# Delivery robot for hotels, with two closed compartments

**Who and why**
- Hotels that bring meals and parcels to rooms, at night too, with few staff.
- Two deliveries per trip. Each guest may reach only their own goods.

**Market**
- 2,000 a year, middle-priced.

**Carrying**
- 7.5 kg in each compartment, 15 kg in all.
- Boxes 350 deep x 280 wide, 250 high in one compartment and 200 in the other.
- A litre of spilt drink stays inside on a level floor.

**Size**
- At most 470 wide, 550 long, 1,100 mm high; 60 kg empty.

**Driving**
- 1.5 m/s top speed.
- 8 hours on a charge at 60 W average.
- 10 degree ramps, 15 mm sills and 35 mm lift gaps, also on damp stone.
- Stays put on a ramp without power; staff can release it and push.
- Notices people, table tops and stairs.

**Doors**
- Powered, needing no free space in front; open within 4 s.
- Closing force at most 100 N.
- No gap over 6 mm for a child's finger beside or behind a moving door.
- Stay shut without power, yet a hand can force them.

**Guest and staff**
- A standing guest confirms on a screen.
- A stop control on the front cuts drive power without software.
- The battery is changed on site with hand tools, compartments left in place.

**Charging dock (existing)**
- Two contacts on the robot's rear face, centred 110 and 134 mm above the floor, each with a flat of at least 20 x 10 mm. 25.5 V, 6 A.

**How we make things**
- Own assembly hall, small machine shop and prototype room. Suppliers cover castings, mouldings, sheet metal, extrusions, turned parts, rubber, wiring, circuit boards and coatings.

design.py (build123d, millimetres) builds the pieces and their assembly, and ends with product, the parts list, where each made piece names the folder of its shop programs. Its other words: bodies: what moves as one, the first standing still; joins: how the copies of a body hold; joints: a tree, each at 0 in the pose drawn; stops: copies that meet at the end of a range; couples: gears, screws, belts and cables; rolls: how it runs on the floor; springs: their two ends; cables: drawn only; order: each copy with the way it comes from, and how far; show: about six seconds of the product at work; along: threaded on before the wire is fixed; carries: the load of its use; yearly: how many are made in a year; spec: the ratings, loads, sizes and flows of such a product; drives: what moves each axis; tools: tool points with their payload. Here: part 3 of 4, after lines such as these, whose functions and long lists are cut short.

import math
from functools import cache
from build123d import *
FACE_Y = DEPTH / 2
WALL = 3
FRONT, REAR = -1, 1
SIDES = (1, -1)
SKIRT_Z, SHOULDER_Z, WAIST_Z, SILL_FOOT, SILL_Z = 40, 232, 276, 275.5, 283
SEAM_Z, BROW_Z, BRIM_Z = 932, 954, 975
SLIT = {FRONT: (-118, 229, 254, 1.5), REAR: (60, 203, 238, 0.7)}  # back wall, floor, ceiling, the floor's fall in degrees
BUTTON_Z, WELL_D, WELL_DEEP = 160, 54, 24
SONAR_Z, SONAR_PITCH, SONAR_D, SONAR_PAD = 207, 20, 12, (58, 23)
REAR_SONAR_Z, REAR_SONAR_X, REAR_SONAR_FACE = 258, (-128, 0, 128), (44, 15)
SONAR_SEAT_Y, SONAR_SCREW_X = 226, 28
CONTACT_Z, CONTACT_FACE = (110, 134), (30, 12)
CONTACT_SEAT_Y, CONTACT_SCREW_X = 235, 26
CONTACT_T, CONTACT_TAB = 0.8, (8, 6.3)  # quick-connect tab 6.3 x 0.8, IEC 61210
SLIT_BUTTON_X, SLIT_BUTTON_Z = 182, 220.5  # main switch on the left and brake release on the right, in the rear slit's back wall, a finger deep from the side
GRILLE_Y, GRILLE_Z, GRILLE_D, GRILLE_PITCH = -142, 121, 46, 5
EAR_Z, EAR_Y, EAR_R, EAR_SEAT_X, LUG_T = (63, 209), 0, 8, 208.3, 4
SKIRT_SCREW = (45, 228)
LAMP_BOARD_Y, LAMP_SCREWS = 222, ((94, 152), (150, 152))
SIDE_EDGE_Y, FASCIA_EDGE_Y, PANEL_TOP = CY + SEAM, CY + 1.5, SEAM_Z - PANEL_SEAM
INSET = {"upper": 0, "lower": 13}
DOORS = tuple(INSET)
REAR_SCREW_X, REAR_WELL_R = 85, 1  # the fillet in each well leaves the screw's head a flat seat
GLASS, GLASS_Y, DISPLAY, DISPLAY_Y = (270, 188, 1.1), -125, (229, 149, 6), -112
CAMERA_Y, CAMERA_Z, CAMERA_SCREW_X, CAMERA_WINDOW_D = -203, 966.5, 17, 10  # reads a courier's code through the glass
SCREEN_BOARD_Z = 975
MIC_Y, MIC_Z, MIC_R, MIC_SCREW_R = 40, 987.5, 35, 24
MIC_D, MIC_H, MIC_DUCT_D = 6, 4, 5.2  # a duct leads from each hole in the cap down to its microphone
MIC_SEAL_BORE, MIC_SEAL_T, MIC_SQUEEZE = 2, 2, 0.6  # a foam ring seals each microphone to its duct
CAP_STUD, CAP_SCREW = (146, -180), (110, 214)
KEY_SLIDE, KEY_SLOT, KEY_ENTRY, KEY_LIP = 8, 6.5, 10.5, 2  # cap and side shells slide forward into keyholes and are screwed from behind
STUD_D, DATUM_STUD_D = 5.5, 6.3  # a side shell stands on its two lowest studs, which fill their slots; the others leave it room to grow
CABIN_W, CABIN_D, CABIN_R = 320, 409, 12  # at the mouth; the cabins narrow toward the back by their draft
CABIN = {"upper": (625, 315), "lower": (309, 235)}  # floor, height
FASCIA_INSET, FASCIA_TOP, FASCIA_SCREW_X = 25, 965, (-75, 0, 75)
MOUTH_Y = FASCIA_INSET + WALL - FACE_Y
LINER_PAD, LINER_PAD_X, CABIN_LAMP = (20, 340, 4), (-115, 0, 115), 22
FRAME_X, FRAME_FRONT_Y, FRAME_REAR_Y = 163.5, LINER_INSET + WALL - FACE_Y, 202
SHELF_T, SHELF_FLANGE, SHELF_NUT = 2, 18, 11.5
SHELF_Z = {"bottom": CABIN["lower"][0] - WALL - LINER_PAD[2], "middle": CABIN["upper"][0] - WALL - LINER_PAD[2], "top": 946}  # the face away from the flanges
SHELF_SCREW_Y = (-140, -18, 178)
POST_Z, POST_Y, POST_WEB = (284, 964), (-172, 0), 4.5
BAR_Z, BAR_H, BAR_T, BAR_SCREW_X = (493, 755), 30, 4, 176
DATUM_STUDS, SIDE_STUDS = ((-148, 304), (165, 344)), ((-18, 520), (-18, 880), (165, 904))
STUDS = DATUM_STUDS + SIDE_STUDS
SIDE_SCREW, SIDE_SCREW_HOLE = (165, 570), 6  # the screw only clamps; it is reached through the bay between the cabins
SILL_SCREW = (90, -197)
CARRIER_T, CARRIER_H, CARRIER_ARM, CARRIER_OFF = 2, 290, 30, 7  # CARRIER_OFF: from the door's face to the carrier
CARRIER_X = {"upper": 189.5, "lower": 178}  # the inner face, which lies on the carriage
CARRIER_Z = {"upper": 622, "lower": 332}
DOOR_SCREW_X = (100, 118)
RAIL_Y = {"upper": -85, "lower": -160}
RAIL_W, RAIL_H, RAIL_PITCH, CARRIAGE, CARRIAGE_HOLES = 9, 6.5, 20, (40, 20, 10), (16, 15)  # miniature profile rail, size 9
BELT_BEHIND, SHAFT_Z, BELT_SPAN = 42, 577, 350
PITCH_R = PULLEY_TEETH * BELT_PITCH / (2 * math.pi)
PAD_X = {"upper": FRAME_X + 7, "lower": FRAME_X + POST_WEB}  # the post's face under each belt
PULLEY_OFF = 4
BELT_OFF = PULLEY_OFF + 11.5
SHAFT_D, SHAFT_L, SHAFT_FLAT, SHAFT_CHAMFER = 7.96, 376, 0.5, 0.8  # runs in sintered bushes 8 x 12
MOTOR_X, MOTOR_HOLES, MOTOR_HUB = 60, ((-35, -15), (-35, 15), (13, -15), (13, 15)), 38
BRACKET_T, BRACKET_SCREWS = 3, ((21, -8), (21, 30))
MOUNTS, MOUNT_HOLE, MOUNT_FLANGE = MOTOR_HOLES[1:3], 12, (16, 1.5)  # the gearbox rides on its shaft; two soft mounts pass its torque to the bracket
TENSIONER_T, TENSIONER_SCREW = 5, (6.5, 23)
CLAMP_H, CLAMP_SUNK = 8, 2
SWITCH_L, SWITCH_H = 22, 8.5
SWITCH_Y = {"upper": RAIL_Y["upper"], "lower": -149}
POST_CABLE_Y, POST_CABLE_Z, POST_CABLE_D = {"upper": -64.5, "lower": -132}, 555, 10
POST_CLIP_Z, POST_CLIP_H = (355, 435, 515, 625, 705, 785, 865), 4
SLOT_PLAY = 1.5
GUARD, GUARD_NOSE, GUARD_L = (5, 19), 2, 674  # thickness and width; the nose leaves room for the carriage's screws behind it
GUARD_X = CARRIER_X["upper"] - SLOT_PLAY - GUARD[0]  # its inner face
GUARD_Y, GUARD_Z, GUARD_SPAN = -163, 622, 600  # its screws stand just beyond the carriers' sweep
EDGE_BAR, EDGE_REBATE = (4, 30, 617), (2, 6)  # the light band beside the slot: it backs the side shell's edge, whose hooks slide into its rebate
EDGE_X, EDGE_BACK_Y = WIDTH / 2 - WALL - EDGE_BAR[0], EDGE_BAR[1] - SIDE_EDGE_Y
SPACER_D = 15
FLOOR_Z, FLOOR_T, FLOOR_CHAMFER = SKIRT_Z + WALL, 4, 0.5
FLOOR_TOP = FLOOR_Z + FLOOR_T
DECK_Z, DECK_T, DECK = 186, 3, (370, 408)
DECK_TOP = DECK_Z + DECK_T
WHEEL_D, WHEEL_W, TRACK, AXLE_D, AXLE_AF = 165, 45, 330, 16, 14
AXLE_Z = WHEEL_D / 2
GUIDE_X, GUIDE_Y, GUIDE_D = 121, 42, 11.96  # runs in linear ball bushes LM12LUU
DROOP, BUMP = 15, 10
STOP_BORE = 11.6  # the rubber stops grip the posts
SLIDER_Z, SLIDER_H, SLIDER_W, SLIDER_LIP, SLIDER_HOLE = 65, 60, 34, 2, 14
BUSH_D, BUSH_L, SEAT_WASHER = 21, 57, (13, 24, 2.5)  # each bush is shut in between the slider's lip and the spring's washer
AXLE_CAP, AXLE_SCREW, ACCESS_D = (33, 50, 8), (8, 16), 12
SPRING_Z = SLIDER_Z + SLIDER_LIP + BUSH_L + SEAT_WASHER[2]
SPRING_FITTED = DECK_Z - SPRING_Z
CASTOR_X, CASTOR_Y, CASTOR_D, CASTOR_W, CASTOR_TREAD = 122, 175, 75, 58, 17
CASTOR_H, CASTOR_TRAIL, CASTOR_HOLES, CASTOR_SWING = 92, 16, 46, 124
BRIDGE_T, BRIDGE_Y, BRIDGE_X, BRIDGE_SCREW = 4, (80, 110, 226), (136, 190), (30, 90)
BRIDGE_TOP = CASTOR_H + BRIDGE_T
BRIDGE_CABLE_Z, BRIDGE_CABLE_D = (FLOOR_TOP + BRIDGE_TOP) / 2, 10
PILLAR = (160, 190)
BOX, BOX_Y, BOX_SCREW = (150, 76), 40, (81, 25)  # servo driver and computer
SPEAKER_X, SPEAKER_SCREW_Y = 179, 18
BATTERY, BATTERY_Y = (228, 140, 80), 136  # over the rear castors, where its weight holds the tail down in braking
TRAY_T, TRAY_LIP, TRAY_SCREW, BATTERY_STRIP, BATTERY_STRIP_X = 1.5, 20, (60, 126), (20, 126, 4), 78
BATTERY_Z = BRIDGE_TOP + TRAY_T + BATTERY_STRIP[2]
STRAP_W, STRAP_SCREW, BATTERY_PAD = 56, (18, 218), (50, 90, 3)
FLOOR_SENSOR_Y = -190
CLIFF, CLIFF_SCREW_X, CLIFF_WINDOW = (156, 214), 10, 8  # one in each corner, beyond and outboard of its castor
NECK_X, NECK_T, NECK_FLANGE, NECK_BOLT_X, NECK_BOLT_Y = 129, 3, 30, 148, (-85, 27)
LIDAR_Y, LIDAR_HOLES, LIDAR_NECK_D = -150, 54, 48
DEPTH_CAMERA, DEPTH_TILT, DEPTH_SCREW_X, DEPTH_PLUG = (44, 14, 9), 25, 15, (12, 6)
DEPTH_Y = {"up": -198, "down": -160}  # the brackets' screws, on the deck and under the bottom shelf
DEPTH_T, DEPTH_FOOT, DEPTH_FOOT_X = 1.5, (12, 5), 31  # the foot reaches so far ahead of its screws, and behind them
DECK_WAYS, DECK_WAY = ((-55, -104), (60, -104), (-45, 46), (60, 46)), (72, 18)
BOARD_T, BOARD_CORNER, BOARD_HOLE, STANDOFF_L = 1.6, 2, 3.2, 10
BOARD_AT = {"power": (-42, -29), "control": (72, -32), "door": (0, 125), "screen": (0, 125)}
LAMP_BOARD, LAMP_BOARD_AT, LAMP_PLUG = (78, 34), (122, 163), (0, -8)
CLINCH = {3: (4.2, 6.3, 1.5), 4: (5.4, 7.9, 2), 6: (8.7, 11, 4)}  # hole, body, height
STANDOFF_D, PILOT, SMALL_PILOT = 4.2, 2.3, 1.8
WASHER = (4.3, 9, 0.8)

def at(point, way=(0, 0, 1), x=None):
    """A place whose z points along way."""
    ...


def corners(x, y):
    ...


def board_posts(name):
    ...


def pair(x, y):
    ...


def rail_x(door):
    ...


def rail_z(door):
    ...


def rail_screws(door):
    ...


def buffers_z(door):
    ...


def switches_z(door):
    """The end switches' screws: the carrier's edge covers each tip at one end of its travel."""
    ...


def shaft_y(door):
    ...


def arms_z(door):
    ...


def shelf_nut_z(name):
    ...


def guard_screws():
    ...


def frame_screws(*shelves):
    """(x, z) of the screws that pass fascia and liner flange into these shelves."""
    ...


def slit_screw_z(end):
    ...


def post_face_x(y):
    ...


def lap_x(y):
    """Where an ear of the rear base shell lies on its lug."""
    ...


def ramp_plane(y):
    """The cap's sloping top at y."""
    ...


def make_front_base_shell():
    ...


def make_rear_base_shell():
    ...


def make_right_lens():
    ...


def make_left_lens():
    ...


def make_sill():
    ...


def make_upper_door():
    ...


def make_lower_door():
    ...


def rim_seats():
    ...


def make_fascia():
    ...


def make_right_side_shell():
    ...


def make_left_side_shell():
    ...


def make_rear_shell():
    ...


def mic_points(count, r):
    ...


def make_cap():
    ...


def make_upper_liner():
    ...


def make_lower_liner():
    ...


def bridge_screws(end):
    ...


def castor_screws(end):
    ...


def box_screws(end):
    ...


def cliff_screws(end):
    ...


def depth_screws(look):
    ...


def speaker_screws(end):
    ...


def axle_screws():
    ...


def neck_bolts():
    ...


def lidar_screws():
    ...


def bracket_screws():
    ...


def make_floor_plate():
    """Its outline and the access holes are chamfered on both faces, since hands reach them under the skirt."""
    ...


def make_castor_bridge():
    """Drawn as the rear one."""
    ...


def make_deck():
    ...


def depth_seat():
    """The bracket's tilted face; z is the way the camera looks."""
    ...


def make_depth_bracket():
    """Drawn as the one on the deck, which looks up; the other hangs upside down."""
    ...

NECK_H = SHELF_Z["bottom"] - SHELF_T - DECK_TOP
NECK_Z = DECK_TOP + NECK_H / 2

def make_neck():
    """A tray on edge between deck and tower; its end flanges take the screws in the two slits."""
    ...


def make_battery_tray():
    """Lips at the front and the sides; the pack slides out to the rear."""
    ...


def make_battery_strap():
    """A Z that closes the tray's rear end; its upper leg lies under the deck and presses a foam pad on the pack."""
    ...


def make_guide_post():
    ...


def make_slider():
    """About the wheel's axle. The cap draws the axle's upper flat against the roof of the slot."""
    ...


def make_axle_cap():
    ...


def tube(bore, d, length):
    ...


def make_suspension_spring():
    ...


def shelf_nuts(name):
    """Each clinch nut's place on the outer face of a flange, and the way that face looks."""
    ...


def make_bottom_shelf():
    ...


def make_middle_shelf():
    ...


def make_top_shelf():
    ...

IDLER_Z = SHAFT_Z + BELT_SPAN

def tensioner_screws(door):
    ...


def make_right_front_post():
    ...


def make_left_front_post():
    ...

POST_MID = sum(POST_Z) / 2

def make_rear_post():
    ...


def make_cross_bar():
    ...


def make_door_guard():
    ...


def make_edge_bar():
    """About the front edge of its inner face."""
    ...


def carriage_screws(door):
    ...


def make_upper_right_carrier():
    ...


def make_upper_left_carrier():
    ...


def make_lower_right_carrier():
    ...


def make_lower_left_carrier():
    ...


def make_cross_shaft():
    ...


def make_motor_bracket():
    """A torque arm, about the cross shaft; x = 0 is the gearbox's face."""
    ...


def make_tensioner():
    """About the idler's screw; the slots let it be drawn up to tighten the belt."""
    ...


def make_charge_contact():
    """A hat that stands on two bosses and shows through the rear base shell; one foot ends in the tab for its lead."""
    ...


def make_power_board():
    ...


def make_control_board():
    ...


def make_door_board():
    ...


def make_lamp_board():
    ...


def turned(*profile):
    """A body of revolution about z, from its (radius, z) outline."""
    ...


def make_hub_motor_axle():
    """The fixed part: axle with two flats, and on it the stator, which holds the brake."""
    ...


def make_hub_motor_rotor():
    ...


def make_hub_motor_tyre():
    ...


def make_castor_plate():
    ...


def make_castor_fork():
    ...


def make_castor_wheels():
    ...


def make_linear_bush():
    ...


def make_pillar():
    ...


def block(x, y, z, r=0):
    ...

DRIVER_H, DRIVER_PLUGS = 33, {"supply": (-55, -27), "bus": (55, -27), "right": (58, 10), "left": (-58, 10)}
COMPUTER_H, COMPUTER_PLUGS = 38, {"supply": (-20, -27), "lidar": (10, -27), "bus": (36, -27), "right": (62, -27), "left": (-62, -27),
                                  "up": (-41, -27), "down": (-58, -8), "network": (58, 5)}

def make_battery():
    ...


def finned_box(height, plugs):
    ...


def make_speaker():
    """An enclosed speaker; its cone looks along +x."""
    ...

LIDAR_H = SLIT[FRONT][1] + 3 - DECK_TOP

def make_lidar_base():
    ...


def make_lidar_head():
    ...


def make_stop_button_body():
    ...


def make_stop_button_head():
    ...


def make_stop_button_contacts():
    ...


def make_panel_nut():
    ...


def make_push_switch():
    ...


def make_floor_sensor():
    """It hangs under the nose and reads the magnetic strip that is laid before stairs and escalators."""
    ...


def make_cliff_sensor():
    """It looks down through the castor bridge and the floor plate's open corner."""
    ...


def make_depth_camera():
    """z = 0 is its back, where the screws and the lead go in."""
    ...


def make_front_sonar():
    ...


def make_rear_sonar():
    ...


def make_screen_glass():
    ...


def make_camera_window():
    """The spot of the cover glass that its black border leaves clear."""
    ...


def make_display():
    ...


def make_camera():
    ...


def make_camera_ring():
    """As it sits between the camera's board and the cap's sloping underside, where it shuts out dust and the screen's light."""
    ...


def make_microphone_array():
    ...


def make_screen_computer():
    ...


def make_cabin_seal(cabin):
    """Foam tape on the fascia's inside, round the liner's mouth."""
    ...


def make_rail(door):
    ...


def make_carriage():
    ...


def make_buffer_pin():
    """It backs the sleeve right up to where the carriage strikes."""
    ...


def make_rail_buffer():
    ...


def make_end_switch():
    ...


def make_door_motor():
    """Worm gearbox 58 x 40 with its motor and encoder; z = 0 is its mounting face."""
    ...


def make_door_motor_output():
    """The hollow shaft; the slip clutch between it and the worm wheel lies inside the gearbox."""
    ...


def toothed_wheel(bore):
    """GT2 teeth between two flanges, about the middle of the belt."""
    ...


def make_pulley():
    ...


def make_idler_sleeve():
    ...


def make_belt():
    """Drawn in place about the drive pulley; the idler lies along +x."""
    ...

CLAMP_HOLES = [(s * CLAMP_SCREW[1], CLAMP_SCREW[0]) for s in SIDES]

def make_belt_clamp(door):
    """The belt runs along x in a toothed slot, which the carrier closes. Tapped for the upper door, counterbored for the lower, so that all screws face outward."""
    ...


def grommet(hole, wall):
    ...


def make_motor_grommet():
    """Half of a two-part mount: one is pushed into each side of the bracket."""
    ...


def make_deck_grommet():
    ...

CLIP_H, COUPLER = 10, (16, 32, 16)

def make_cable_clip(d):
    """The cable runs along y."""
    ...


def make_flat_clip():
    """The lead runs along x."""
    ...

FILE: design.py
def make_shaft_bush():
    return turned((4, -6), (5.7, -6), (6.02, -5.5), (6.02, 0), (8, 0), (8, 2), (4, 2))


# ---------------------------------------------------------------- fasteners

def screw(d, length, head, key, foot=0):
    """A socket screw from its head's outline; foot: how far the head reaches below z = 0."""
    with BuildPart() as bolt:
        add(turned((0, -length), (0.38 * d, -length), (d / 2, 0.12 * d - length), (d / 2, -foot), *head, (0, head[-1][1])))
        with BuildSketch(Plane.XY.offset(head[-1][1])):
            RegularPolygon(key / 2, 6, major_radius=False)
        extrude(amount=-0.35 * d, mode=Mode.SUBTRACT)
    return bolt.part


def button_screw(d, length):
    r, h, key = {3: (2.85, 1.65, 2), 4: (3.8, 2.2, 2.5), 5: (4.75, 2.75, 3), 6: (5.25, 3.3, 4)}[d]
    return screw(d, length, [(r, 0), (r, 0.15 * h), (0.9 * r, 0.42 * h), (0.7 * r, 0.75 * h), (0.48 * r, h)], key)


def flange_screw(d, length):
    flange_r, t, r, h, key = {4: (4.7, 0.8, 3.5, 2.2, 2.5), 5: (5.9, 1, 4.4, 2.75, 3)}[d]
    return screw(d, length, [(flange_r, 0), (flange_r, t), (r, t), (0.8 * r, 0.75 * h), (0.52 * r, h)], key)


def make_motor_screw():
    """Shoulder screw 5 x 6, M4: it seats on the gearbox and doesn't crush the grommet."""
    return screw(4, 8, [(2.5, 0), (2.5, 6), (4.5, 6), (4.5, 9.6), (4.1, 10)], 2.5)


def make_rail_screw():
    return screw(3, 8, [(2.75, 0), (2.75, 2.7), (2.5, 3)], 2.5)


def sunk_screw(length):
    """M4; z = 0 is the top of its head."""
    return screw(4, length, [(4.48, 0)], 2.5, 2.48)


def make_stud(d):
    grip = KEY_LIP + 0.3
    return screw(4, 5.5, [(d / 2, 0), (d / 2, grip), (4.5, grip), (4.5, grip + 1.5), (4, grip + 2)], 2.5)


def set_screw(length):
    return screw(4, length, [(1.8, 0)], 2, 0.2)


def tapping_screw(length, d=2.9):
    r, h = {2.2: (2.1, 1.83), 2.9: (2.75, 2.4)}[d]
    with BuildPart() as bolt:
        add(turned((0, -length), (0.1 * d, -length), (d / 2, 0.8 * d - length), (d / 2, 0), (r, 0), (r, 0.58 * h), (0.66 * r, h), (0, h)))
        with Locations((0, 0, h)):
            with PolarLocations(0, 2, angular_range=180):
                Box(r, 0.6, h, mode=Mode.SUBTRACT)
    return bolt.part


def insert_nut(d, length):
    return turned((d / 2, -length), (d / 2 + 0.5, -length), (d / 2 + 0.5, 0), (d / 2, 0))


def clinch_nut(d):
    hole, body, height = CLINCH[d]
    return turned((d / 2, -0.9), (hole / 2, -0.9), (hole / 2, 0), (body / 2, 0), (body / 2, height), (d / 2, height))


# ---------------------------------------------------------------- where each copy stands

ENDS = (FRONT, REAR)
DOOR_SIDES = [(door, s) for door in DOORS for s in SIDES]
CASTORS = corners(CASTOR_X, CASTOR_Y)
GUIDES = [(s * GUIDE_X, k * GUIDE_Y) for s in SIDES for k in (-1, 1)]
AXLE_CAP_Z = AXLE_Z - AXLE_AF / 2 - AXLE_CAP[2]
DECK_BOARD_Z, DOOR_BOARD_Z = DECK_Z + STANDOFF_L, SHELF_Z["middle"] - STANDOFF_L
BUTTON_Y = WELL_DEEP - FACE_Y
ANTENNA, WHEEL_CLIP, TAIL_CLIP, HARNESS_CLIP = (180, 150), (82, -25), (128, 85), (-121, 160)
RISER_X, NETWORK_X = (45, -28), 28
BELOW = (0, 0, -1)


def above(points, z):
    return [Pos(x, y, z) for x, y in points]


def below(points, z):
    return [at((x, y, z), BELOW) for x, y in points]


def sideways(s, x, y, z, along=None):
    """On the side s, facing outward."""
    return at((s * x, y, z), (s, 0, 0), along)


def endways(end, x, y, z, way=1):
    """At the end of the robot, facing outward, or inward for way -1."""
    return at((x, end * y, z), (0, way * end, 0), (-way * end, 0, 0))


def cabin_lamp_z(cabin):
    return sum(CABIN[cabin]) - CABIN_LAMP


def door_screws(off):
    return [at((s * x, INSET[door] + CARRIER_OFF + off - FACE_Y, z), (0, 1, 0)) for door, s in DOOR_SIDES for x in DOOR_SCREW_X for z in arms_z(door)]


def clamp_place(door, s):
    inward = -1 if door == "upper" else 1
    return at((s * (CARRIER_X[door] + CARRIER_T * (inward > 0)), shaft_y(door) - PITCH_R, arms_z(door)[1]), (s * inward, 0, 0), (0, 0, s * inward))


def both_sides(x):
    """A bar along the door slot, with its inner face at x; the left one is the right one upside down."""
    return [Pos(s * x, -SIDE_EDGE_Y, GUARD_Z) * Rot(0, 90 - 90 * s, 0) for s in SIDES]


def guard_stack(x, way=1):
    """On the guards' screws at x, facing outward, or inward for way -1."""
    return [at((s * x, y, z), (way * s, 0, 0)) for s in SIDES for y, z in guard_screws()]


def side_bosses(points):
    return [at((s * post_face_x(y), y, z), (-s, 0, 0)) for s in SIDES for y, z in points]


WHEELS = [sideways(s, TRACK / 2, 0, AXLE_Z, (0, s, 0)) for s in SIDES]
MOTORS = [sideways(s, MOTOR_X, shaft_y(door), SHAFT_Z, (0, -s, 0)) for door, s in zip(DOORS, SIDES)]
STOP = at((0, BUTTON_Y, BUTTON_Z), (0, -1, 0))
BRAKE_BUTTON_AT, MAIN_SWITCH_AT = (endways(REAR, x, SLIT[REAR][0], z) for x, z in pair(SLIT_BUTTON_X, SLIT_BUTTON_Z))
DEPTH_BRACKETS = [Pos(0, DEPTH_Y["up"], DECK_BOARD_Z), Pos(0, DEPTH_Y["down"], SHELF_Z["bottom"] - SHELF_T) * Rot(0, 180, 0)]
DEPTH_SEATS = [bracket * Location(depth_seat()) for bracket in DEPTH_BRACKETS]
DECK_POSTS = board_posts("power") + board_posts("control")
CLAMPS = {door: [clamp_place(door, s) for s in SIDES] for door in DOORS}
BUFFERS = [sideways(s, rail_x(door), RAIL_Y[door], z) for s in SIDES for door in DOORS for z in buffers_z(door)]
SLIT_SCREWS = [at((s * NECK_BOLT_X, SLIT[end][0], slit_screw_z(end)), (0, end, 0)) for end in ENDS for s in SIDES]
PLACES = {
    "Floor plate": [Pos(0, 0, FLOOR_Z)],
    "Castor bridge": [Rot(0, 0, 180), Pos()],
    "Bridge screw": above(bridge_screws(FRONT) + bridge_screws(REAR), FLOOR_TOP + BRIDGE_T),
    "Bridge grommet": [endways(FRONT, 0, BRIDGE_Y[1] - BRIDGE_T, BRIDGE_CABLE_Z, -1)],
    "Castor plate": above(CASTORS, CASTOR_H),
    "Castor fork": above(CASTORS, CASTOR_H),
    "Castor wheels": [Pos(x, y + CASTOR_TRAIL, CASTOR_D / 2) for x, y in CASTORS],
    "Castor screw": above(castor_screws(FRONT) + castor_screws(REAR), BRIDGE_TOP),
    "Pillar": above(corners(*PILLAR), BRIDGE_TOP),
    "Pillar screw": below(corners(*PILLAR), CASTOR_H),
    "Servo driver": [Pos(0, -BOX_Y, FLOOR_TOP)],
    "Navigation computer": [Pos(0, BOX_Y, FLOOR_TOP)],
    "Box screw": above(box_screws(FRONT) + box_screws(REAR), FLOOR_TOP + 2),
    "Speaker": [at((s * SPEAKER_X, GRILLE_Y, BRIDGE_TOP), x=(s, 0, 0)) for s in SIDES],

    "Speaker screw": below(speaker_screws(FRONT), CASTOR_H),
    "Floor sensor": below([(0, FLOOR_SENSOR_Y)], FLOOR_Z),
    "Floor sensor nut": [Pos(0, FLOOR_SENSOR_Y, FLOOR_TOP)],
    "Cliff sensor": above(corners(*CLIFF), BRIDGE_TOP),
    "Cliff screw": above(cliff_screws(FRONT) + cliff_screws(REAR), BRIDGE_TOP + 2),
    "Guide post": above(GUIDES, FLOOR_TOP),
    "Guide screw": below(GUIDES, FLOOR_Z) + above(GUIDES, DECK_TOP),
    "Droop stop": above(GUIDES, FLOOR_TOP),
    "Bump stop": above(GUIDES, SPRING_Z + BUMP),
    "Suspension spring": above(GUIDES, SPRING_Z),
    "Spring washer": above(GUIDES, SPRING_Z - SEAT_WASHER[2]),
    "Slider": [Pos(s * GUIDE_X, 0, AXLE_Z) for s in SIDES],
    "Linear bush": above(GUIDES, SLIDER_Z + SLIDER_LIP),
    "Axle cap": [Pos(s * GUIDE_X, 0, AXLE_CAP_Z) for s in SIDES],
    "Axle screw": below(axle_screws(), AXLE_CAP_Z),
    "Hub motor axle": WHEELS,
    "Hub motor rotor": WHEELS,
    "Hub motor tyre": WHEELS,
    "Battery tray": [Pos(0, 0, BRIDGE_TOP)],
    "Tray screw": above(pair(*TRAY_SCREW), BRIDGE_TOP + TRAY_T),
    "Battery strip": above(pair(BATTERY_STRIP_X, BATTERY_Y), BRIDGE_TOP + TRAY_T),
    "Battery": [Pos(0, BATTERY_Y, BATTERY_Z)],
    "Battery pad": [Pos(0, BATTERY_Y + 20, BATTERY_Z + BATTERY[2])],
    "Battery strap": [Pos(0, 0, BRIDGE_TOP + TRAY_T)],
    "Strap screw": above(pair(*STRAP_SCREW), BRIDGE_TOP + 2 * TRAY_T),
    "Deck": [Pos(0, 0, DECK_Z)],
    "Deck screw": above(corners(*PILLAR), DECK_TOP),
    "Deck grommet": above(DECK_WAYS, DECK_TOP),
    "Cable clip": below(pair(*WHEEL_CLIP), DECK_Z) + [endways(REAR, x, FRAME_REAR_Y + BAR_T, z) for x, z in ((NETWORK_X, BAR_Z[0]), *zip(RISER_X, BAR_Z))],
    "Harness clip": below(pair(*TAIL_CLIP) + [HARNESS_CLIP], DECK_Z),
    "Network coupler": [endways(REAR, NETWORK_X, FRAME_REAR_Y + BAR_T, BAR_Z[1])],
    "Neck": [Pos(NECK_X, 0, NECK_Z), Pos(-NECK_X, 0, NECK_Z) * Rot(0, 180, 0)],
    "Neck nut": [at((x, y, NECK_Z + k * (NECK_H / 2 - NECK_T)), (0, 0, -k)) for x, y in neck_bolts() for k in (-1, 1)],
    "Neck foot bolt": below(neck_bolts(), DECK_Z),
    "Neck head bolt": above(neck_bolts(), SHELF_Z["bottom"]),
    "Lidar base": [Pos(0, LIDAR_Y, DECK_TOP)],
    "Lidar head": [Pos(0, LIDAR_Y, DECK_TOP + LIDAR_H)],
    "Lidar screw": below(lidar_screws(), DECK_Z),
    "Depth bracket": DEPTH_BRACKETS,
    "Depth camera": DEPTH_SEATS,
    "Depth camera screw": [place * seat for place in DEPTH_SEATS for seat in below(pair(DEPTH_SCREW_X, 0), -DEPTH_T)],
    "Depth bracket screw": [place * seat for place in DEPTH_BRACKETS for seat in above(pair(DEPTH_FOOT_X, 0), DEPTH_T)],
    "Depth standoff": above(depth_screws("up"), DECK_Z),
    "Depth nut": above(depth_screws("down"), SHELF_Z["bottom"]),
    "Standoff": above(DECK_POSTS, DECK_Z) + below(board_posts("door"), SHELF_Z["middle"]),
    "Board screw": above(DECK_POSTS, DECK_BOARD_Z + BOARD_T) + below(board_posts("door"), DOOR_BOARD_Z - BOARD_T),
    "Power board": [Pos(*BOARD_AT["power"], DECK_BOARD_Z)],
    "Control board": [Pos(*BOARD_AT["control"], DECK_BOARD_Z)],
    "Door board": [at((*BOARD_AT["door"], DOOR_BOARD_Z), BELOW, (-1, 0, 0))],
    "Screen computer": [at((*BOARD_AT["screen"], SCREEN_BOARD_Z), BELOW, (-1, 0, 0))],
    "Computer screw": below(board_posts("screen"), SCREEN_BOARD_Z - BOARD_T),
    "Right lens": [Pos(), Rot(0, 0, 180)],
    "Left lens": [Pos(), Rot(0, 0, 180)],
    "Lamp board": [endways(end, s * LAMP_BOARD_AT[0], LAMP_BOARD_Y - BOARD_T, LAMP_BOARD_AT[1]) for end in ENDS for s in SIDES],
    "Lamp screw": [endways(end, s * x, LAMP_BOARD_Y - BOARD_T, z, -1) for end in ENDS for s in SIDES for x, z in LAMP_SCREWS],
    "Front sonar": [endways(FRONT, 0, SONAR_SEAT_Y, SONAR_Z)],
    "Rear sonar": [endways(REAR, x, SONAR_SEAT_Y, REAR_SONAR_Z) for x in REAR_SONAR_X],
    "Sonar screw": [endways(end, x + s * SONAR_SCREW_X, SONAR_SEAT_Y - 2, z, -1) for end, x, z in [(FRONT, 0, SONAR_Z)] + [(REAR, x, REAR_SONAR_Z) for x in REAR_SONAR_X] for s in SIDES],
    "Stop button body": [STOP],
    "Stop button head": [STOP],
    "Stop button contacts": [STOP],
    "Stop button nut": [STOP * Pos(0, 0, -WALL - 6)],
    "Main switch": [MAIN_SWITCH_AT],
    "Main switch nut": [MAIN_SWITCH_AT * Pos(0, 0, -WALL - 6)],
    "Brake button": [BRAKE_BUTTON_AT],
    "Brake button nut": [BRAKE_BUTTON_AT * Pos(0, 0, -WALL - 6)],
    "Charge contact": [endways(REAR, 0, CONTACT_SEAT_Y, z) for z in CONTACT_Z],
    "Contact screw": [endways(REAR, s * CONTACT_SCREW_X, CONTACT_SEAT_Y - CONTACT_T, z, -1) for z in CONTACT_Z for s in SIDES],
    "Slit screw": SLIT_SCREWS,
    "Slit nut": [SLIT_SCREWS[k] * at((0, 0, -WALL - NECK_T), BELOW) for k in (0, 2, 1, 3)],
    "Skirt screw": below(corners(*SKIRT_SCREW), SKIRT_Z - 0.1),
    "Ear insert": [sideways(s, lap_x(EAR_Y) - 0.05, EAR_Y, z) for s in SIDES for z in EAR_Z],
    "Ear screw": [sideways(s, EAR_SEAT_X, EAR_Y, z) for s in SIDES for z in EAR_Z],
    "Sill screw": above([(s * SILL_SCREW[0], SILL_SCREW[1]) for s in SIDES], SHELF_Z["bottom"]),
    **{f"{name.title()} shelf": [Pos(0, 0, z)] for name, z in SHELF_Z.items()},
    "Shelf nut": [at(Vector(p) - Vector(out) * SHELF_T, tuple(-Vector(out))) for name in SHELF_Z for p, out in shelf_nuts(name)],
    "Shelf screw": [sideways(s, post_face_x(y), y, shelf_nut_z(name)) for name in SHELF_Z for s in SIDES for y in SHELF_SCREW_Y],
    "Liner pad": [Pos(x, -15, SHELF_Z[name]) for name in ("bottom", "middle") for x in LINER_PAD_X],
    "Rear post": [Pos(FRAME_X, FRAME_REAR_Y, POST_MID) * Rot(180, 0, 0), Pos(-FRAME_X, FRAME_REAR_Y, POST_MID) * Rot(0, 0, 180)],
    "Motor bracket": [Pos(s * MOTOR_X, shaft_y(door), SHAFT_Z) * Rot(0, 0, 90 - 90 * s) for door, s in zip(DOORS, SIDES)],
    "Bracket screw": above(bracket_screws(), SHELF_Z["middle"]),
    "Bracket nut": below(bracket_screws(), SHELF_Z["middle"] - SHELF_T - BRACKET_T),
    "Door motor": MOTORS,
    "Door motor output": MOTORS,
    "Motor grommet": [place * seat for place in MOTORS for seat in below(MOUNTS, MOUNT_FLANGE[1]) + above(MOUNTS, MOUNT_FLANGE[1] + BRACKET_T)],
    "Motor screw": [place * seat for place in MOTORS for seat in above(MOUNTS, 0)],
    "Cross shaft": [Pos(0, shaft_y(door), SHAFT_Z) * Rot(0, 0, 90 - 90 * s) for door, s in zip(DOORS, SIDES)],
    "Shaft bush": [sideways(s, PAD_X[door], shaft_y(door), SHAFT_Z) for s in SIDES for door in DOORS],
    "Pulley": [sideways(s, PAD_X[door] + PULLEY_OFF, shaft_y(door), SHAFT_Z, BELOW) for door, s in DOOR_SIDES],
    "Set screw": [at((x, shaft_y(door), SHAFT_Z - 9 + SHAFT_FLAT), BELOW) for door, s in zip(DOORS, SIDES)
                  for x in (s * (MOTOR_X - MOTOR_HUB), PAD_X[door] + PULLEY_OFF + 3.5, -PAD_X[door] - PULLEY_OFF - 3.5)],
    "Tensioner": [sideways(s, PAD_X[door], shaft_y(door), IDLER_Z, (0, -s, 0)) for door, s in DOOR_SIDES],
    "Tensioner washer": [sideways(s, PAD_X[door] + TENSIONER_T, y, z) for door, s in DOOR_SIDES for y, z in tensioner_screws(door)],
    "Tensioner screw": [sideways(s, PAD_X[door] + TENSIONER_T + WASHER[2], y, z) for door, s in DOOR_SIDES for y, z in tensioner_screws(door)],
    "Idler sleeve": [sideways(s, PAD_X[door] + TENSIONER_T, shaft_y(door), IDLER_Z) for door, s in DOOR_SIDES],
    "Idler": [sideways(s, PAD_X[door] + BELT_OFF, shaft_y(door), IDLER_Z) for door, s in DOOR_SIDES],
    "Idler screw": [sideways(s, PAD_X[door] + BELT_OFF + 5, shaft_y(door), IDLER_Z) for door, s in DOOR_SIDES],
    "Belt": [sideways(s, PAD_X[door] + BELT_OFF, shaft_y(door), SHAFT_Z, (0, 0, 1)) for door, s in DOOR_SIDES],
    **{f"{door.title()} clamp": CLAMPS[door] for door in DOORS},
    "Upper clamp screw": [place * seat for place in CLAMPS["upper"] for seat in below(CLAMP_HOLES, -CARRIER_T)],
    "Lower clamp screw": [place * seat for place in CLAMPS["lower"] for seat in above(CLAMP_HOLES, CLAMP_H - CLAMP_SUNK)],
    "Clamp nut": [place * seat for place in CLAMPS["lower"] for seat in below(CLAMP_HOLES, -CARRIER_T)],
    **{f"{door.title()} rail": [sideways(s, rail_x(door), RAIL_Y[door], rail_z(door), (0, 0, 1)) for s in SIDES] for door in DOORS},
    **{f"{door.title()} carriage": [sideways(s, rail_x(door), RAIL_Y[door], CARRIER_Z[door] + CARRIER_H / 2, (0, 0, 1)) for s in SIDES] for door in DOORS},
    "Rail screw": [sideways(s, rail_x(door) + RAIL_H - 3, RAIL_Y[door], z) for s in SIDES for door in DOORS for z in rail_screws(door)],
    "Buffer pin": BUFFERS,
    "Rail buffer": BUFFERS,
    "End switch": [sideways(1, rail_x(door), SWITCH_Y[door], z, (0, 0, 1)) for door in DOORS for z in switches_z(door)],
    "Post grommet": [sideways(1, PAD_X["lower"], y, POST_CABLE_Z) for y in POST_CABLE_Y.values()],
    "Flat clip": [sideways(1, PAD_X["lower"], y, z, (0, 0, 1)) for y in POST_CABLE_Y.values() for z in POST_CLIP_Z],
    "Switch screw": [sideways(1, rail_x(door) + SWITCH_H, SWITCH_Y[door], z) for door in DOORS for z in switches_z(door)],
    "Carriage screw": [sideways(s, CARRIER_X[door] + CARRIER_T, y, z) for door, s in DOOR_SIDES for y, z in carriage_screws(door)],
    "Door insert": door_screws(0),
    "Door screw": door_screws(CARRIER_T),
    "Post spacer": guard_stack(PAD_X["lower"]),
    "Post spacer screw": guard_stack(FRAME_X, -1),
    "Door guard": both_sides(GUARD_X),
    "Guard spacer": guard_stack(GUARD_X + GUARD[0]),
    "Edge bar": both_sides(EDGE_X),
    "Guard screw": guard_stack(EDGE_X + EDGE_BAR[0]),
    "Fascia screw": [endways(FRONT, x, FACE_Y - FASCIA_INSET, z) for x, z in frame_screws(*SHELF_Z)],
    "Rim screw": rim_seats(),
    "Cap insert": below(pair(*CAP_STUD) + pair(*CAP_SCREW), SHELF_Z["top"] + SHELF_T),
    "Cap stud": below(pair(*CAP_STUD), SHELF_Z["top"] + SHELF_T),
    "Cap screw": below(pair(*CAP_SCREW), SHELF_Z["top"]),
    "Screen glass": [Location(ramp_plane(GLASS_Y))],
    "Camera window": [Location(ramp_plane(GLASS_Y))],
    "Display": [Location(ramp_plane(GLASS_Y))],
    "Camera": [Pos(0, CAMERA_Y, CAMERA_Z - BOARD_T)],
    "Microphone array": [Pos(0, MIC_Y, MIC_Z - BOARD_T)],
    "Microphone seal": above(mic_points(6, MIC_R), MIC_Z + MIC_H),
    "Module screw": below([(s * CAMERA_SCREW_X, CAMERA_Y) for s in SIDES], CAMERA_Z - BOARD_T) + below(mic_points(3, MIC_SCREW_R), MIC_Z - BOARD_T),
    "Antenna": below([(s * ANTENNA[0], ANTENNA[1]) for s in SIDES], BRIM_Z - WALL),
    "Side insert": side_bosses((*STUDS, SIDE_SCREW)),
    "Datum stud": side_bosses(DATUM_STUDS),
    "Side stud": side_bosses(SIDE_STUDS),
    "Side screw": [at((s * FRAME_X, *SIDE_SCREW), (-s, 0, 0)) for s in SIDES],
    **{f"{cabin.title()} liner": [Pos(0, MOUTH_Y, floor + height / 2)] for cabin, (floor, height) in CABIN.items()},
    "Cabin lamp": [endways(REAR, 0, MOUTH_Y + CABIN_D, cabin_lamp_z(cabin), -1) for cabin in CABIN],
    "Cross bar": [endways(REAR, 0, FRAME_REAR_Y, z) for z in BAR_Z],
    "Bar screw": [endways(REAR, s * BAR_SCREW_X, FRAME_REAR_Y + BAR_T, z) for z in BAR_Z for s in SIDES],
    "Rear screw": [endways(REAR, s * REAR_SCREW_X, FRAME_REAR_Y + BAR_T + WALL, z) for z in BAR_Z for s in SIDES],
}


def copies(name, piece):
    return [place * piece for place in PLACES.get(name, [Pos()])]


def named(name, part=0, parts=1):
    """The names of a piece's copies, or of one of several equal shares of them."""
    count = len(PLACES.get(name, [Pos()])) // parts
    return [f"{name}-{part * count + k + 1}" for k in range(count)]


if __name__ == "__main__":
    M4x8, M6x12, M3x8, M4x10 = button_screw(4, 8), button_screw(6, 12), button_screw(3, 8), button_screw(4, 10)
    assembly = Compound(children=[
        *copies("Floor plate", make_floor_plate()),  # Floor plate
        *copies("Castor bridge", make_castor_bridge()),  # Castor bridge
        *copies("Bridge screw", M4x8),  # Bridge screw
        *copies("Bridge grommet", grommet(BRIDGE_CABLE_D, BRIDGE_T)),  # Bridge grommet
        *copies("Castor plate", make_castor_plate()),  # Castor plate
        *copies("Castor fork", make_castor_fork()),  # Castor fork
        *copies("Castor wheels", make_castor_wheels()),  # Castor wheels
        *copies("Castor screw", button_screw(5, 10)),  # Castor screw
        *copies("Pillar", make_pillar()),  # Pillar
        *copies("Pillar screw", M6x12),  # Pillar screw
        *copies("Servo driver", finned_box(DRIVER_H, DRIVER_PLUGS)),  # Servo driver
        *copies("Navigation computer", finned_box(COMPUTER_H, COMPUTER_PLUGS)),  # Navigation computer
        *copies("Box screw", button_screw(4, 6)),  # Box screw
        *copies("Speaker", make_speaker()),  # Speaker
        *copies("Speaker screw", M4x10),  # Speaker screw
        *copies("Floor sensor", make_floor_sensor()),  # Floor sensor
        *copies("Floor sensor nut", make_panel_nut()),  # Floor sensor nut
        *copies("Cliff sensor", make_cliff_sensor()),  # Cliff sensor
        *copies("Cliff screw", button_screw(3, 6)),  # Cliff screw
        *copies("Guide post", make_guide_post()),  # Guide post
        *copies("Guide screw", flange_screw(5, 12)),  # Guide screw
        *copies("Droop stop", tube(STOP_BORE, 26, SLIDER_Z - DROOP - FLOOR_TOP)),  # Droop stop
        *copies("Bump stop", tube(STOP_BORE, 17, SPRING_FITTED - BUMP)),  # Bump stop
        *copies("Suspension spring", make_suspension_spring()),  # Suspension spring
        *copies("Spring washer", tube(*SEAT_WASHER)),  # Spring washer
        *copies("Slider", make_slider()),  # Slider
        *copies("Linear bush", make_linear_bush()),  # Linear bush
        *copies("Axle cap", make_axle_cap()),  # Axle cap
        *copies("Axle screw", button_screw(6, 20)),  # Axle screw
        *copies("Hub motor axle", make_hub_motor_axle()),  # Hub motor axle
        *copies("Hub motor rotor", make_hub_motor_rotor()),  # Hub motor rotor
        *copies("Hub motor tyre", make_hub_motor_tyre()),  # Hub motor tyre
        *copies("Battery tray", make_battery_tray()),  # Battery tray
        *copies("Tray screw", button_screw(4, 6)),  # Tray screw
        *copies("Battery strip", block(*BATTERY_STRIP)),  # Battery strip
        *copies("Battery", make_battery()),  # Battery
        *copies("Battery pad", block(*BATTERY_PAD)),  # Battery pad
        *copies("Battery strap", make_battery_strap()),  # Battery strap
        *copies("Strap screw", M4x8),  # Strap screw
        *copies("Deck", make_deck()),  # Deck
        *copies("Deck screw", M6x12),  # Deck screw
        *copies("Deck grommet", make_deck_grommet()),  # Deck grommet
        *copies("Cable clip", make_cable_clip(6)),  # Cable clip
        *copies("Harness clip", make_cable_clip(10)),  # Harness clip
        *copies("Network coupler", block(*COUPLER, 1)),  # Network coupler
        *copies("Neck", make_neck()),  # Neck
        *copies("Neck nut", clinch_nut(6)),  # Neck nut
        *copies("Neck foot bolt", M6x12),  # Neck foot bolt
        *copies("Neck head bolt", M6x12),  # Neck head bolt
        *copies("Lidar base", make_lidar_base()),  # Lidar base
        *copies("Lidar head", make_lidar_head()),  # Lidar head
        *copies("Lidar screw", M3x8),  # Lidar screw
        *copies("Depth bracket", make_depth_bracket()),  # Depth bracket
        *copies("Depth camera", make_depth_camera()),  # Depth camera
        *copies("Depth camera screw", button_screw(3, 5)),  # Depth camera screw
        *copies("Depth bracket screw", button_screw(3, 6)),  # Depth bracket screw
        *copies("Depth standoff", tube(3, STANDOFF_D, STANDOFF_L)),  # Depth standoff
        *copies("Depth nut", clinch_nut(3)),  # Depth nut
        *copies("Standoff", tube(3, STANDOFF_D, STANDOFF_L)),  # Standoff
        *copies("Board screw", button_screw(3, 6)),  # Board screw
        *copies("Power board", make_power_board()),  # Power board
        *copies("Control board", make_control_board()),  # Control board
        *copies("Door board", make_door_board()),  # Door board
        *copies("Screen computer", make_screen_computer()),  # Screen computer
        *copies("Computer screw", tapping_screw(9.5)),  # Computer screw
        *copies("Front base shell", make_front_base_shell()),  # Front base shell
        *copies("Rear base shell", make_rear_base_shell()),  # Rear base shell
        *copies("Right lens", make_right_lens()),  # Right lens
        *copies("Left lens", make_left_lens()),  # Left lens
        *copies("Lamp board", make_lamp_board()),  # Lamp board
        *copies("Lamp screw", tapping_screw(9.5)),  # Lamp screw
        *copies("Front sonar", make_front_sonar()),  # Front sonar
        *copies("Rear sonar", make_rear_sonar()),  # Rear sonar
        *copies("Sonar screw", tapping_screw(9.5)),  # Sonar screw
        *copies("Stop button body", make_stop_button_body()),  # Stop button body
        *copies("Stop button head", make_stop_button_head()),  # Stop button head
        *copies("Stop button contacts", make_stop_button_contacts()),  # Stop button contacts
        *copies("Stop button nut", make_panel_nut()),  # Stop button nut
        *copies("Main switch", make_push_switch()),  # Main switch
        *copies("Main switch nut", make_panel_nut()),  # Main switch nut
        *copies("Brake button", make_push_switch()),  # Brake button
        *copies("Brake button nut", make_panel_nut()),  # Brake button nut
        *copies("Charge contact", make_charge_contact()),  # Charge contact
        *copies("Contact screw", tapping_screw(6.5)),  # Contact screw
        *copies("Slit screw", M4x8),  # Slit screw
        *copies("Slit nut", clinch_nut(4)),  # Slit nut
        *copies("Skirt screw", M4x8),  # Skirt screw
        *copies("Ear insert", insert_nut(3, 4)),  # Ear insert
        *copies("Ear screw", button_screw(3, 5)),  # Ear screw
        *copies("Sill", make_sill()),  # Sill
        *copies("Sill screw", tapping_screw(9.5)),  # Sill screw
        *copies("Bottom shelf", make_bottom_shelf()),  # Bottom shelf
        *copies("Middle shelf", make_middle_shelf()),  # Middle shelf
        *copies("Top shelf", make_top_shelf()),  # Top shelf
        *copies("Shelf nut", clinch_nut(4)),  # Shelf nut
        *copies("Shelf screw", M4x10),  # Shelf screw
        *copies("Liner pad", block(*LINER_PAD)),  # Liner pad
        *copies("Right front post", make_right_front_post()),  # Right front post
        *copies("Left front post", make_left_front_post()),  # Left front post
        *copies("Rear post", make_rear_post()),  # Rear post
        *copies("Motor bracket", make_motor_bracket()),  # Motor bracket
        *copies("Bracket screw", M4x8),  # Bracket screw
        *copies("Bracket nut", clinch_nut(4)),  # Bracket nut
        *copies("Door motor", make_door_motor()),  # Door motor
        *copies("Door motor output", make_door_motor_output()),  # Door motor output
        *copies("Motor grommet", make_motor_grommet()),  # Motor grommet
        *copies("Motor screw", make_motor_screw()),  # Motor screw
        *copies("Cross shaft", make_cross_shaft()),  # Cross shaft
        *copies("Shaft bush", make_shaft_bush()),  # Shaft bush
        *copies("Pulley", make_pulley()),  # Pulley
        *copies("Set screw", set_screw(5)),  # Set screw
        *copies("Tensioner", make_tensioner()),  # Tensioner
        *copies("Tensioner washer", tube(*WASHER)),  # Tensioner washer
        *copies("Tensioner screw", M4x10),  # Tensioner screw
        *copies("Idler sleeve", make_idler_sleeve()),  # Idler sleeve
        *copies("Idler", toothed_wheel(8.1)),  # Idler
        *copies("Idler screw", button_screw(4, 20)),  # Idler screw
        *copies("Belt", make_belt()),  # Belt
        *copies("Upper clamp", make_belt_clamp("upper")),  # Upper clamp
        *copies("Lower clamp", make_belt_clamp("lower")),  # Lower clamp
        *copies("Upper clamp screw", M3x8),  # Upper clamp screw
        *copies("Lower clamp screw", button_screw(3, 10)),  # Lower clamp screw
        *copies("Clamp nut", clinch_nut(3)),  # Clamp nut
        *copies("Upper rail", make_rail("upper")),  # Upper rail
        *copies("Lower rail", make_rail("lower")),  # Lower rail
        *copies("Upper carriage", make_carriage()),  # Upper carriage
        *copies("Lower carriage", make_carriage()),  # Lower carriage
        *copies("Rail screw", make_rail_screw()),  # Rail screw
        *copies("Buffer pin", make_buffer_pin()),  # Buffer pin
        *copies("Rail buffer", make_rail_buffer()),  # Rail buffer
        *copies("End switch", make_end_switch()),  # End switch
        *copies("Post grommet", grommet(POST_CABLE_D, POST_WEB)),  # Post grommet
        *copies("Flat clip", make_flat_clip()),  # Flat clip
        *copies("Switch screw", button_screw(3, 12)),  # Switch screw
        *copies("Upper right carrier", make_upper_right_carrier()),  # Upper right carrier
        *copies("Upper left carrier", make_upper_left_carrier()),  # Upper left carrier
        *copies("Lower right carrier", make_lower_right_carrier()),  # Lower right carrier
        *copies("Lower left carrier", make_lower_left_carrier()),  # Lower left carrier
        *copies("Carriage screw", button_screw(3, 5)),  # Carriage screw
        *copies("Upper door", make_upper_door()),  # Upper door
        *copies("Lower door", make_lower_door()),  # Lower door
        *copies("Door insert", insert_nut(3, 4)),  # Door insert
        *copies("Door screw", button_screw(3, 6)),  # Door screw
        *copies("Post spacer", tube(4, SPACER_D, GUARD_X - PAD_X["lower"])),  # Post spacer
        *copies("Post spacer screw", sunk_screw(10)),  # Post spacer screw
        *copies("Door guard", make_door_guard()),  # Door guard
        *copies("Guard spacer", tube(WASHER[0], SPACER_D, CARRIER_T + 2 * SLOT_PLAY)),  # Guard spacer
        *copies("Edge bar", make_edge_bar()),  # Edge bar
        *copies("Guard screw", sunk_screw(20)),  # Guard screw
        *copies("Fascia", make_fascia()),  # Fascia
        *copies("Upper seal", make_cabin_seal("upper")),  # Upper seal
        *copies("Lower seal", make_cabin_seal("lower")),  # Lower seal
        *copies("Fascia screw", button_screw(4, 12)),  # Fascia screw
        *copies("Rim screw", tapping_screw(9.5)),  # Rim screw
        *copies("Cap", make_cap()),  # Cap
        *copies("Cap insert", insert_nut(4, 6)),  # Cap insert
        *copies("Cap stud", make_stud(STUD_D)),  # Cap stud
        *copies("Cap screw", M4x8),  # Cap screw
        *copies("Screen glass", make_screen_glass()),  # Screen glass
        *copies("Camera window", make_camera_window()),  # Camera window
        *copies("Display", make_display()),  # Display
        *copies("Camera", make_camera()),  # Camera
        *copies("Camera ring", make_camera_ring()),  # Camera ring
        *copies("Microphone array", make_microphone_array()),  # Microphone array
        *copies("Microphone seal", tube(MIC_SEAL_BORE, MIC_D, MIC_SEAL_T)),  # Microphone seal
        *copies("Module screw", tapping_screw(6.5, 2.2)),  # Module screw
        *copies("Antenna", block(10, 40, 0.5)),  # Antenna
        *copies("Right side shell", make_right_side_shell()),  # Right side shell
        *copies("Left side shell", make_left_side_shell()),  # Left side shell
        *copies("Side insert", insert_nut(4, 6)),  # Side insert
        *copies("Datum stud", make_stud(DATUM_STUD_D)),  # Datum stud
        *copies("Side stud", make_stud(STUD_D)),  # Side stud
        *copies("Side screw", flange_screw(4, 10)),  # Side screw
        *copies("Upper liner", make_upper_liner()),  # Upper liner
        *copies("Lower liner", make_lower_liner()),  # Lower liner
        *copies("Cabin lamp", block(200, 10, 8, 2)),  # Cabin lamp
        *copies("Cross bar", make_cross_bar()),  # Cross bar
        *copies("Bar screw", M4x10),  # Bar screw
        *copies("Rear shell", make_rear_shell()),  # Rear shell
        *copies("Rear screw", M4x8),  # Rear screw
    ])


# ---------------------------------------------------------------- product

WHITE, BLACK_POWDER, STEEL = "#f2f1ec plastic", "black paint", "mild steel S235"


def made(name, material, finish, **more):
    return {name: {"folder": name.lower().replace(" ", "_"), "material": material, "finish": finish, **more}}


def bought(what, material, finish, grams, threads=None, **more):
    return {"bought": what, "material": material, "finish": finish, "grams": grams, **({"threads": threads} if threads else {}), **more}


def thread(d, points, z0, z1, male=False):
    return [{"male": male, "d": d, "pitch": {3: 0.5, 4: 0.7, 5: 0.8, 6: 1, 22: 1.5}[d], "from": [x, y, z0], "to": [x, y, z1]} for x, y in points]


def cross_thread(start, end):
    return [{"male": False, "d": 4, "pitch": 0.7, "from": start, "to": end}]


HUB_MOTOR = "hub servo motor 6.5 inch, 24 V 150 W, 6 N m, with spring-applied brake of 6 N m, 1024-line encoder and solid tyre"
CASTOR = "twin-wheel swivel castor 75, ball race, tapped plate 60 x 60, 60 kg"
LIDAR = "2D lidar 12 m, 10 Hz, 5 V 2 W, with spindle motor"
STOP_BUTTON = "emergency stop button 22 mm, flat 30 mm head, twist release, 2 NC"
MAIN_SWITCH = "latching push switch 22 mm, flat head, 24 V 3 A"

BRAKE_BUTTON = "momentary push switch 22 mm, flat head, 2 NO, 24 V 3 A"
FLOOR_SENSOR = "magnetic strip sensor 22 mm, 5 V 0.1 W, NPN"
DOOR_MOTOR = "worm gear motor 24 V 100 rpm, 0.65 N m, 58 x 40, hollow shaft 8 mm, with encoder and 1.8 N m slip clutch"
IDLER = "idler pulley GT2, 40 teeth, on two ball bearings, bore 4"
BUFFER = "buffer stop 8 x 8.5, stud M3, hexagon socket: steel pin 5 in a bonded polyurethane sleeve of 90 Shore A"
SCREEN = "touchscreen 10.1 inch with cover glass, 12 V 4 W"
SONAR = "ultrasonic sensor pair, RS485, 5 V 0.2 W"
STANDARD = {  # screws that go into steel or aluminium come with a locking patch on the thread
    "ISO7380 M3x5": ["Carriage screw", "Ear screw", "Depth camera screw"], "ISO7380 M3x6": ["Board screw", "Door screw", "Cliff screw", "Depth bracket screw"],
    "ISO7380 M3x8": ["Lidar screw", "Upper clamp screw"], "ISO7380 M3x10": ["Lower clamp screw"], "ISO7380 M3x12": ["Switch screw"],
    "ISO7380 M4x6": ["Box screw", "Tray screw"], "ISO7380 M4x10": ["Speaker screw", "Shelf screw", "Tensioner screw", "Bar screw"], "ISO7380 M4x20": ["Idler screw"],
    "ISO7380 M4x8": ["Bridge screw", "Strap screw", "Slit screw", "Skirt screw", "Bracket screw", "Cap screw", "Rear screw"], "ISO7380 M4x12": ["Fascia screw"],
    "ISO10642 M4x10": ["Post spacer screw"], "ISO10642 M4x20": ["Guard screw"],
    "ISO7380 M5x10": ["Castor screw"], "ISO7380 M6x20": ["Axle screw"],
    "ISO7380 M6x12": ["Pillar screw", "Deck screw", "Neck foot bolt", "Neck head bolt"],
    "ISO4762 M3x8": ["Rail screw"], "ISO4026 M4x5": ["Set screw"], "ISO7089 M4": ["Tensioner washer"], "ISO7089 M12": ["Spring washer"],
    "TAPPING 2.9x9.5": ["Lamp screw", "Sonar screw", "Sill screw", "Computer screw", "Rim screw"], "TAPPING 2.9x6.5": ["Contact screw"], "TAPPING 2.2x6.5": ["Module screw"],
    "INSERT M3x4": ["Ear insert", "Door insert"], "INSERT M4x6": ["Cap insert", "Side insert"],
    "CLINCH M3": ["Clamp nut", "Depth nut"], "CLINCH M4": ["Shelf nut", "Slit nut", "Bracket nut"], "CLINCH M6": ["Neck nut"], "STANDOFF M3x10": ["Standoff", "Depth standoff"]}
pieces = {name: {"bought": size} for size, names in STANDARD.items() for name in names}
for names, material, finish in (
        (("Front base shell", "Rear base shell"), "PC-ABS", WHITE),
        (("Sill", "Upper door", "Lower door", "Right side shell", "Left side shell", "Rear shell", "Cap"), "ABS", WHITE),
        (("Upper liner", "Lower liner"), "ABS", "light grey plastic"),
        (("Fascia",), "ABS", "dark grey plastic"),
        (("Right lens", "Left lens"), "PC", "#b8d4ff plastic"),
        (("Floor plate", "Castor bridge", "Deck", "Neck", "Depth bracket", "Door guard"), STEEL, BLACK_POWDER),
        (("Edge bar",), STEEL, "#f2f1ec paint"),
        (("Battery tray", "Battery strap", "Bottom shelf", "Cross bar", "Motor bracket", "Tensioner"), STEEL, "zinc steel"),
        (("Middle shelf", "Top shelf"), "aluminium 5052-H32", "aluminium"),
        (("Upper right carrier", "Upper left carrier", "Lower right carrier", "Lower left carrier"), "structural steel S355", "blackened steel"),
        (("Axle cap",), "structural steel S355", "zinc steel"),
        (("Right front post", "Left front post"), "aluminium 6063-T6", "black anodised aluminium"),
        (("Rear post", "Slider"), "aluminium 6061-T6", "aluminium"),
        (("Guide post",), "hardened shaft steel", "ground steel"),
        (("Cross shaft",), "stainless steel 303", "stainless steel"),
        (("Suspension spring",), "spring steel", "blackened steel"),
        (("Charge contact",), "brass C260", "nickel"),
        (("Power board", "Control board", "Door board", "Lamp board"), "FR4", "green plastic")):
    for name in names:
        pieces.update(made(name, material, finish))
pieces.update({
    "Hub motor axle": bought(HUB_MOTOR, "steel", "steel", 1750),
    "Hub motor rotor": bought(HUB_MOTOR, "aluminium", "dark grey paint", 1150),
    "Hub motor tyre": bought(HUB_MOTOR, "rubber", "black rubber", 400),
    "Castor plate": bought(CASTOR, "zinc steel", "zinc steel", 190, thread(5, corners(CASTOR_HOLES / 2, CASTOR_HOLES / 2), 0, -5)),
    "Castor fork": bought(CASTOR, "pa6", "black plastic", 110),
    "Castor wheels": bought(CASTOR, "polyurethane", "black plastic", 180),
    "Linear bush": bought("linear ball bush 12 x 21 x 57, long, 657 N", "bearing steel", "steel", 80),
    "Droop stop": bought("rubber washer 11.6 x 26 x 3", "rubber", "black rubber", 2),
    "Bump stop": bought("rubber buffer sleeve 11.6 x 17 x 49.5", "rubber", "black rubber", 7),
    "Pillar": bought("hexagon standoff M6 x 90, 13 across flats", "zinc steel", "zinc steel", 95, thread(6, [(0, 0)], 0, 14) + thread(6, [(0, 0)], 90, 76)),
    "Battery": bought("lithium iron phosphate battery pack 7S, 22.4 V 24 Ah, full at 25 V, with BMS protection, thermistor, and coulomb counter on isolated CAN", "plastic", "#2a56a8 plastic", 4900),
    "Battery pad": bought("foam pad 90 x 50 x 4, self-adhesive", "foam", "black foam", 2),
    "Battery strip": bought("EPDM strip 20 x 4, 126 long, self-adhesive", "rubber EPDM", "black rubber", 11),
    "Guide screw": bought("flanged button head screw M5 x 12, ISO 7380-2", "steel", "zinc steel", 3, thread(5, [(0, 0)], -12, 0, True)),
    "Side screw": bought("flanged button head screw M4 x 10, ISO 7380-2", "steel", "zinc steel", 1.6, thread(4, [(0, 0)], -10, 0, True)),
    "Servo driver": bought("two-channel hub motor servo driver 24 V, 15 A a channel, 30 A peak, CAN, with quick-stop input and short-circuit braking", "aluminium", "black anodised aluminium", 430),
    "Navigation computer": bought("fanless navigation computer 12 V 15 W, with CAN, USB 3, gigabit Ethernet and audio amplifier", "aluminium", "aluminium", 520),
    "Speaker": bought("enclosed speaker 4 ohm 5 W", "plastic", "black plastic", 110, thread(4, [(0, s * SPEAKER_SCREW_Y) for s in SIDES], 0, 8)),
    "Main switch": bought(MAIN_SWITCH, "pa6", "black plastic", 30, thread(22, [(0, 0)], -13, 0, True)),
    "Main switch nut": bought(MAIN_SWITCH, "pa6", "grey plastic", 3, thread(22, [(0, 0)], 0, 6)),
    "Brake button": bought(BRAKE_BUTTON, "pa6", "black plastic", 30, thread(22, [(0, 0)], -13, 0, True)),
    "Brake button nut": bought(BRAKE_BUTTON, "pa6", "grey plastic", 3, thread(22, [(0, 0)], 0, 6)),
    "Floor sensor": bought(FLOOR_SENSOR, "pa6", "black plastic", 30, thread(22, [(0, 0)], -13, 0, True)),
    "Floor sensor nut": bought(FLOOR_SENSOR, "pa6", "grey plastic", 3, thread(22, [(0, 0)], 0, 6)),
    "Cliff sensor": bought("time-of-flight cliff sensor 5 V 0.1 W, NPN, set to 150 mm", "plastic", "black plastic", 4),
    "Depth camera": bought("time-of-flight depth camera, USB, 5 V 2 W, 70 x 50 deg, 0.2 to 4 m, 30 Hz", "aluminium", "black anodised aluminium", 14, thread(3, pair(DEPTH_SCREW_X, 0), 0, 5)),
    "Lidar base": bought(LIDAR, "plastic", "black plastic", 140, thread(3, corners(LIDAR_HOLES / 2, LIDAR_HOLES / 2), 0, 8)),
    "Lidar head": bought(LIDAR, "plastic", "black plastic", 50),
    "Stop button body": bought(STOP_BUTTON, "pa6", "light grey plastic", 12, thread(22, [(0, 0)], -13, 0, True)),
    "Stop button head": bought(STOP_BUTTON, "pa6", "#d8342c plastic", 9),
    "Stop button contacts": bought(STOP_BUTTON, "pa6", "grey plastic", 28),
    "Stop button nut": bought(STOP_BUTTON, "pa6", "grey plastic", 3, thread(22, [(0, 0)], 0, 6)),
    "Front sonar": bought(SONAR + ", open transducers", "plastic", "dark grey plastic", 15),
    "Rear sonar": bought(SONAR + ", covered", "plastic", "dark grey plastic", 18),
    "Screen glass": bought(SCREEN, "glass", "black plastic", 60),
    "Camera window": bought(SCREEN, "glass", "clear", 0.2),
    "Display": bought(SCREEN, "glass", "#2c3fa8 plastic", 330),
    "Screen computer": bought("single-board computer 12 V 6 W, with CAN, gigabit Ethernet, Wi-Fi and 4G", "FR4", "green plastic", 110),
    "Camera": bought("USB camera module 5 V 1 W", "FR4", "black plastic", 6),
    "Camera ring": bought("foam ring 9 x 14, 12 high", "foam", "black foam", 0.1),
    "Microphone array": bought("six-microphone array board, USB, 5 V 0.5 W", "FR4", "green plastic", 22),
    "Microphone seal": bought("closed-cell foam ring 2 x 6, 2 thick, with water-repellent acoustic mesh, self-adhesive", "foam", "black foam", 0.02),
    **{name: bought(f"low-head shoulder screw M4, shoulder {d} x 2.3", "stainless steel", "stainless steel", 2, thread(4, [(0, 0)], -5.5, 0, True))
       for name, d in (("Cap stud", STUD_D), ("Side stud", STUD_D), ("Datum stud", DATUM_STUD_D))},
    "Post spacer": bought("round threaded spacer M4 x 15, 15 across", "aluminium 6061", "black anodised aluminium", 7, thread(4, [(0, 0)], 0, GUARD_X - PAD_X["lower"])),
    "Guard spacer": bought("round spacer 4.3 x 15, 5 long", "aluminium 6061", "black anodised aluminium", 2),
    "Antenna": bought("self-adhesive foil antenna 40 x 10", "plastic", "black plastic", 1),
    "Cabin lamp": bought("LED bar 24 V 2 W, self-adhesive", "plastic", "white plastic", 25),
    **{name: bought("rubber grommet for a 10 mm hole", "rubber", "black rubber", 0.3) for name in ("Bridge grommet", "Post grommet")},
    "Deck grommet": bought("oval rubber grommet for a 72 x 18 slot", "rubber", "black rubber", 1.5),
    "Cable clip": bought("self-adhesive cable clip for 6 mm", "pa6", "black plastic", 1),
    "Harness clip": bought("self-adhesive cable clip for 10 mm", "pa6", "black plastic", 1.5),
    "Network coupler": bought("RJ45 coupler, Cat 5e, self-adhesive", "plastic", "grey plastic", 8),
    "Flat clip": bought("flat self-adhesive cable clip for 2 mm", "pa6", "black plastic", 0.2),
    **{f"{cabin.title()} seal": bought(f"closed-cell EPDM foam tape 5 x 3, self-adhesive, {2 * (CABIN_W + height) + 40} long", "foam", "black foam", 3) for cabin, (_, height) in CABIN.items()},
    "Liner pad": bought("EPDM strip 20 x 4, 340 long, self-adhesive", "rubber EPDM", "black rubber", 30),
    "Door motor": bought(DOOR_MOTOR, "zinc alloy", "zinc alloy", 440, thread(4, MOTOR_HOLES, 0, -10)),
    "Motor grommet": bought("anti-vibration grommet half 12 x 5, flange 16, 40 Shore A", "rubber", "black rubber", 0.5),
    "Motor screw": bought("shoulder screw 5 x 6, M4, 12.9", "alloy steel 12.9", "blackened steel", 3.4, thread(4, [(0, 0)], -8, 0, True)),
    "Door motor output": bought(DOOR_MOTOR, "steel", "steel", 32, cross_thread([0, 4, -MOTOR_HUB], [0, 9, -MOTOR_HUB])),
    "Shaft bush": bought("flanged sintered bush 8 x 12 x 8, flange 16 x 2", "sintered bronze", "bronze", 5),
    "Pulley": bought("timing pulley GT2, 40 teeth, 6 mm belt, bore 8", "aluminium 6061", "aluminium", 15, cross_thread([4, 0, 3.5], [9, 0, 3.5])),
    "Idler sleeve": bought(IDLER, "steel", "steel", 5),
    "Idler": bought(IDLER, "aluminium 6061", "aluminium", 14),
    "Belt": bought("timing belt round-tooth 2 mm, 6 wide, endless, 780 long, 390 teeth", "rubber", "black rubber", 6, flexible=True),
    "Upper clamp": bought("toothed belt clamp GT2, 6 mm, tapped M3", "aluminium 6061", "aluminium", 9, thread(3, CLAMP_HOLES, 0, CLAMP_H)),
    "Lower clamp": bought("toothed belt clamp GT2, 6 mm, counterbored", "aluminium 6061", "aluminium", 9),
    "Buffer pin": bought(BUFFER, "steel", "zinc steel", 1.6, thread(3, [(0, 0)], -POST_WEB, 0, True)),
    "Rail buffer": bought(BUFFER, "polyurethane", "black rubber", 0.3),
    "End switch": bought("inductive proximity switch 8 x 8, 24 V, NPN, 2.5 mm range", "plastic", "yellow plastic", 8)})
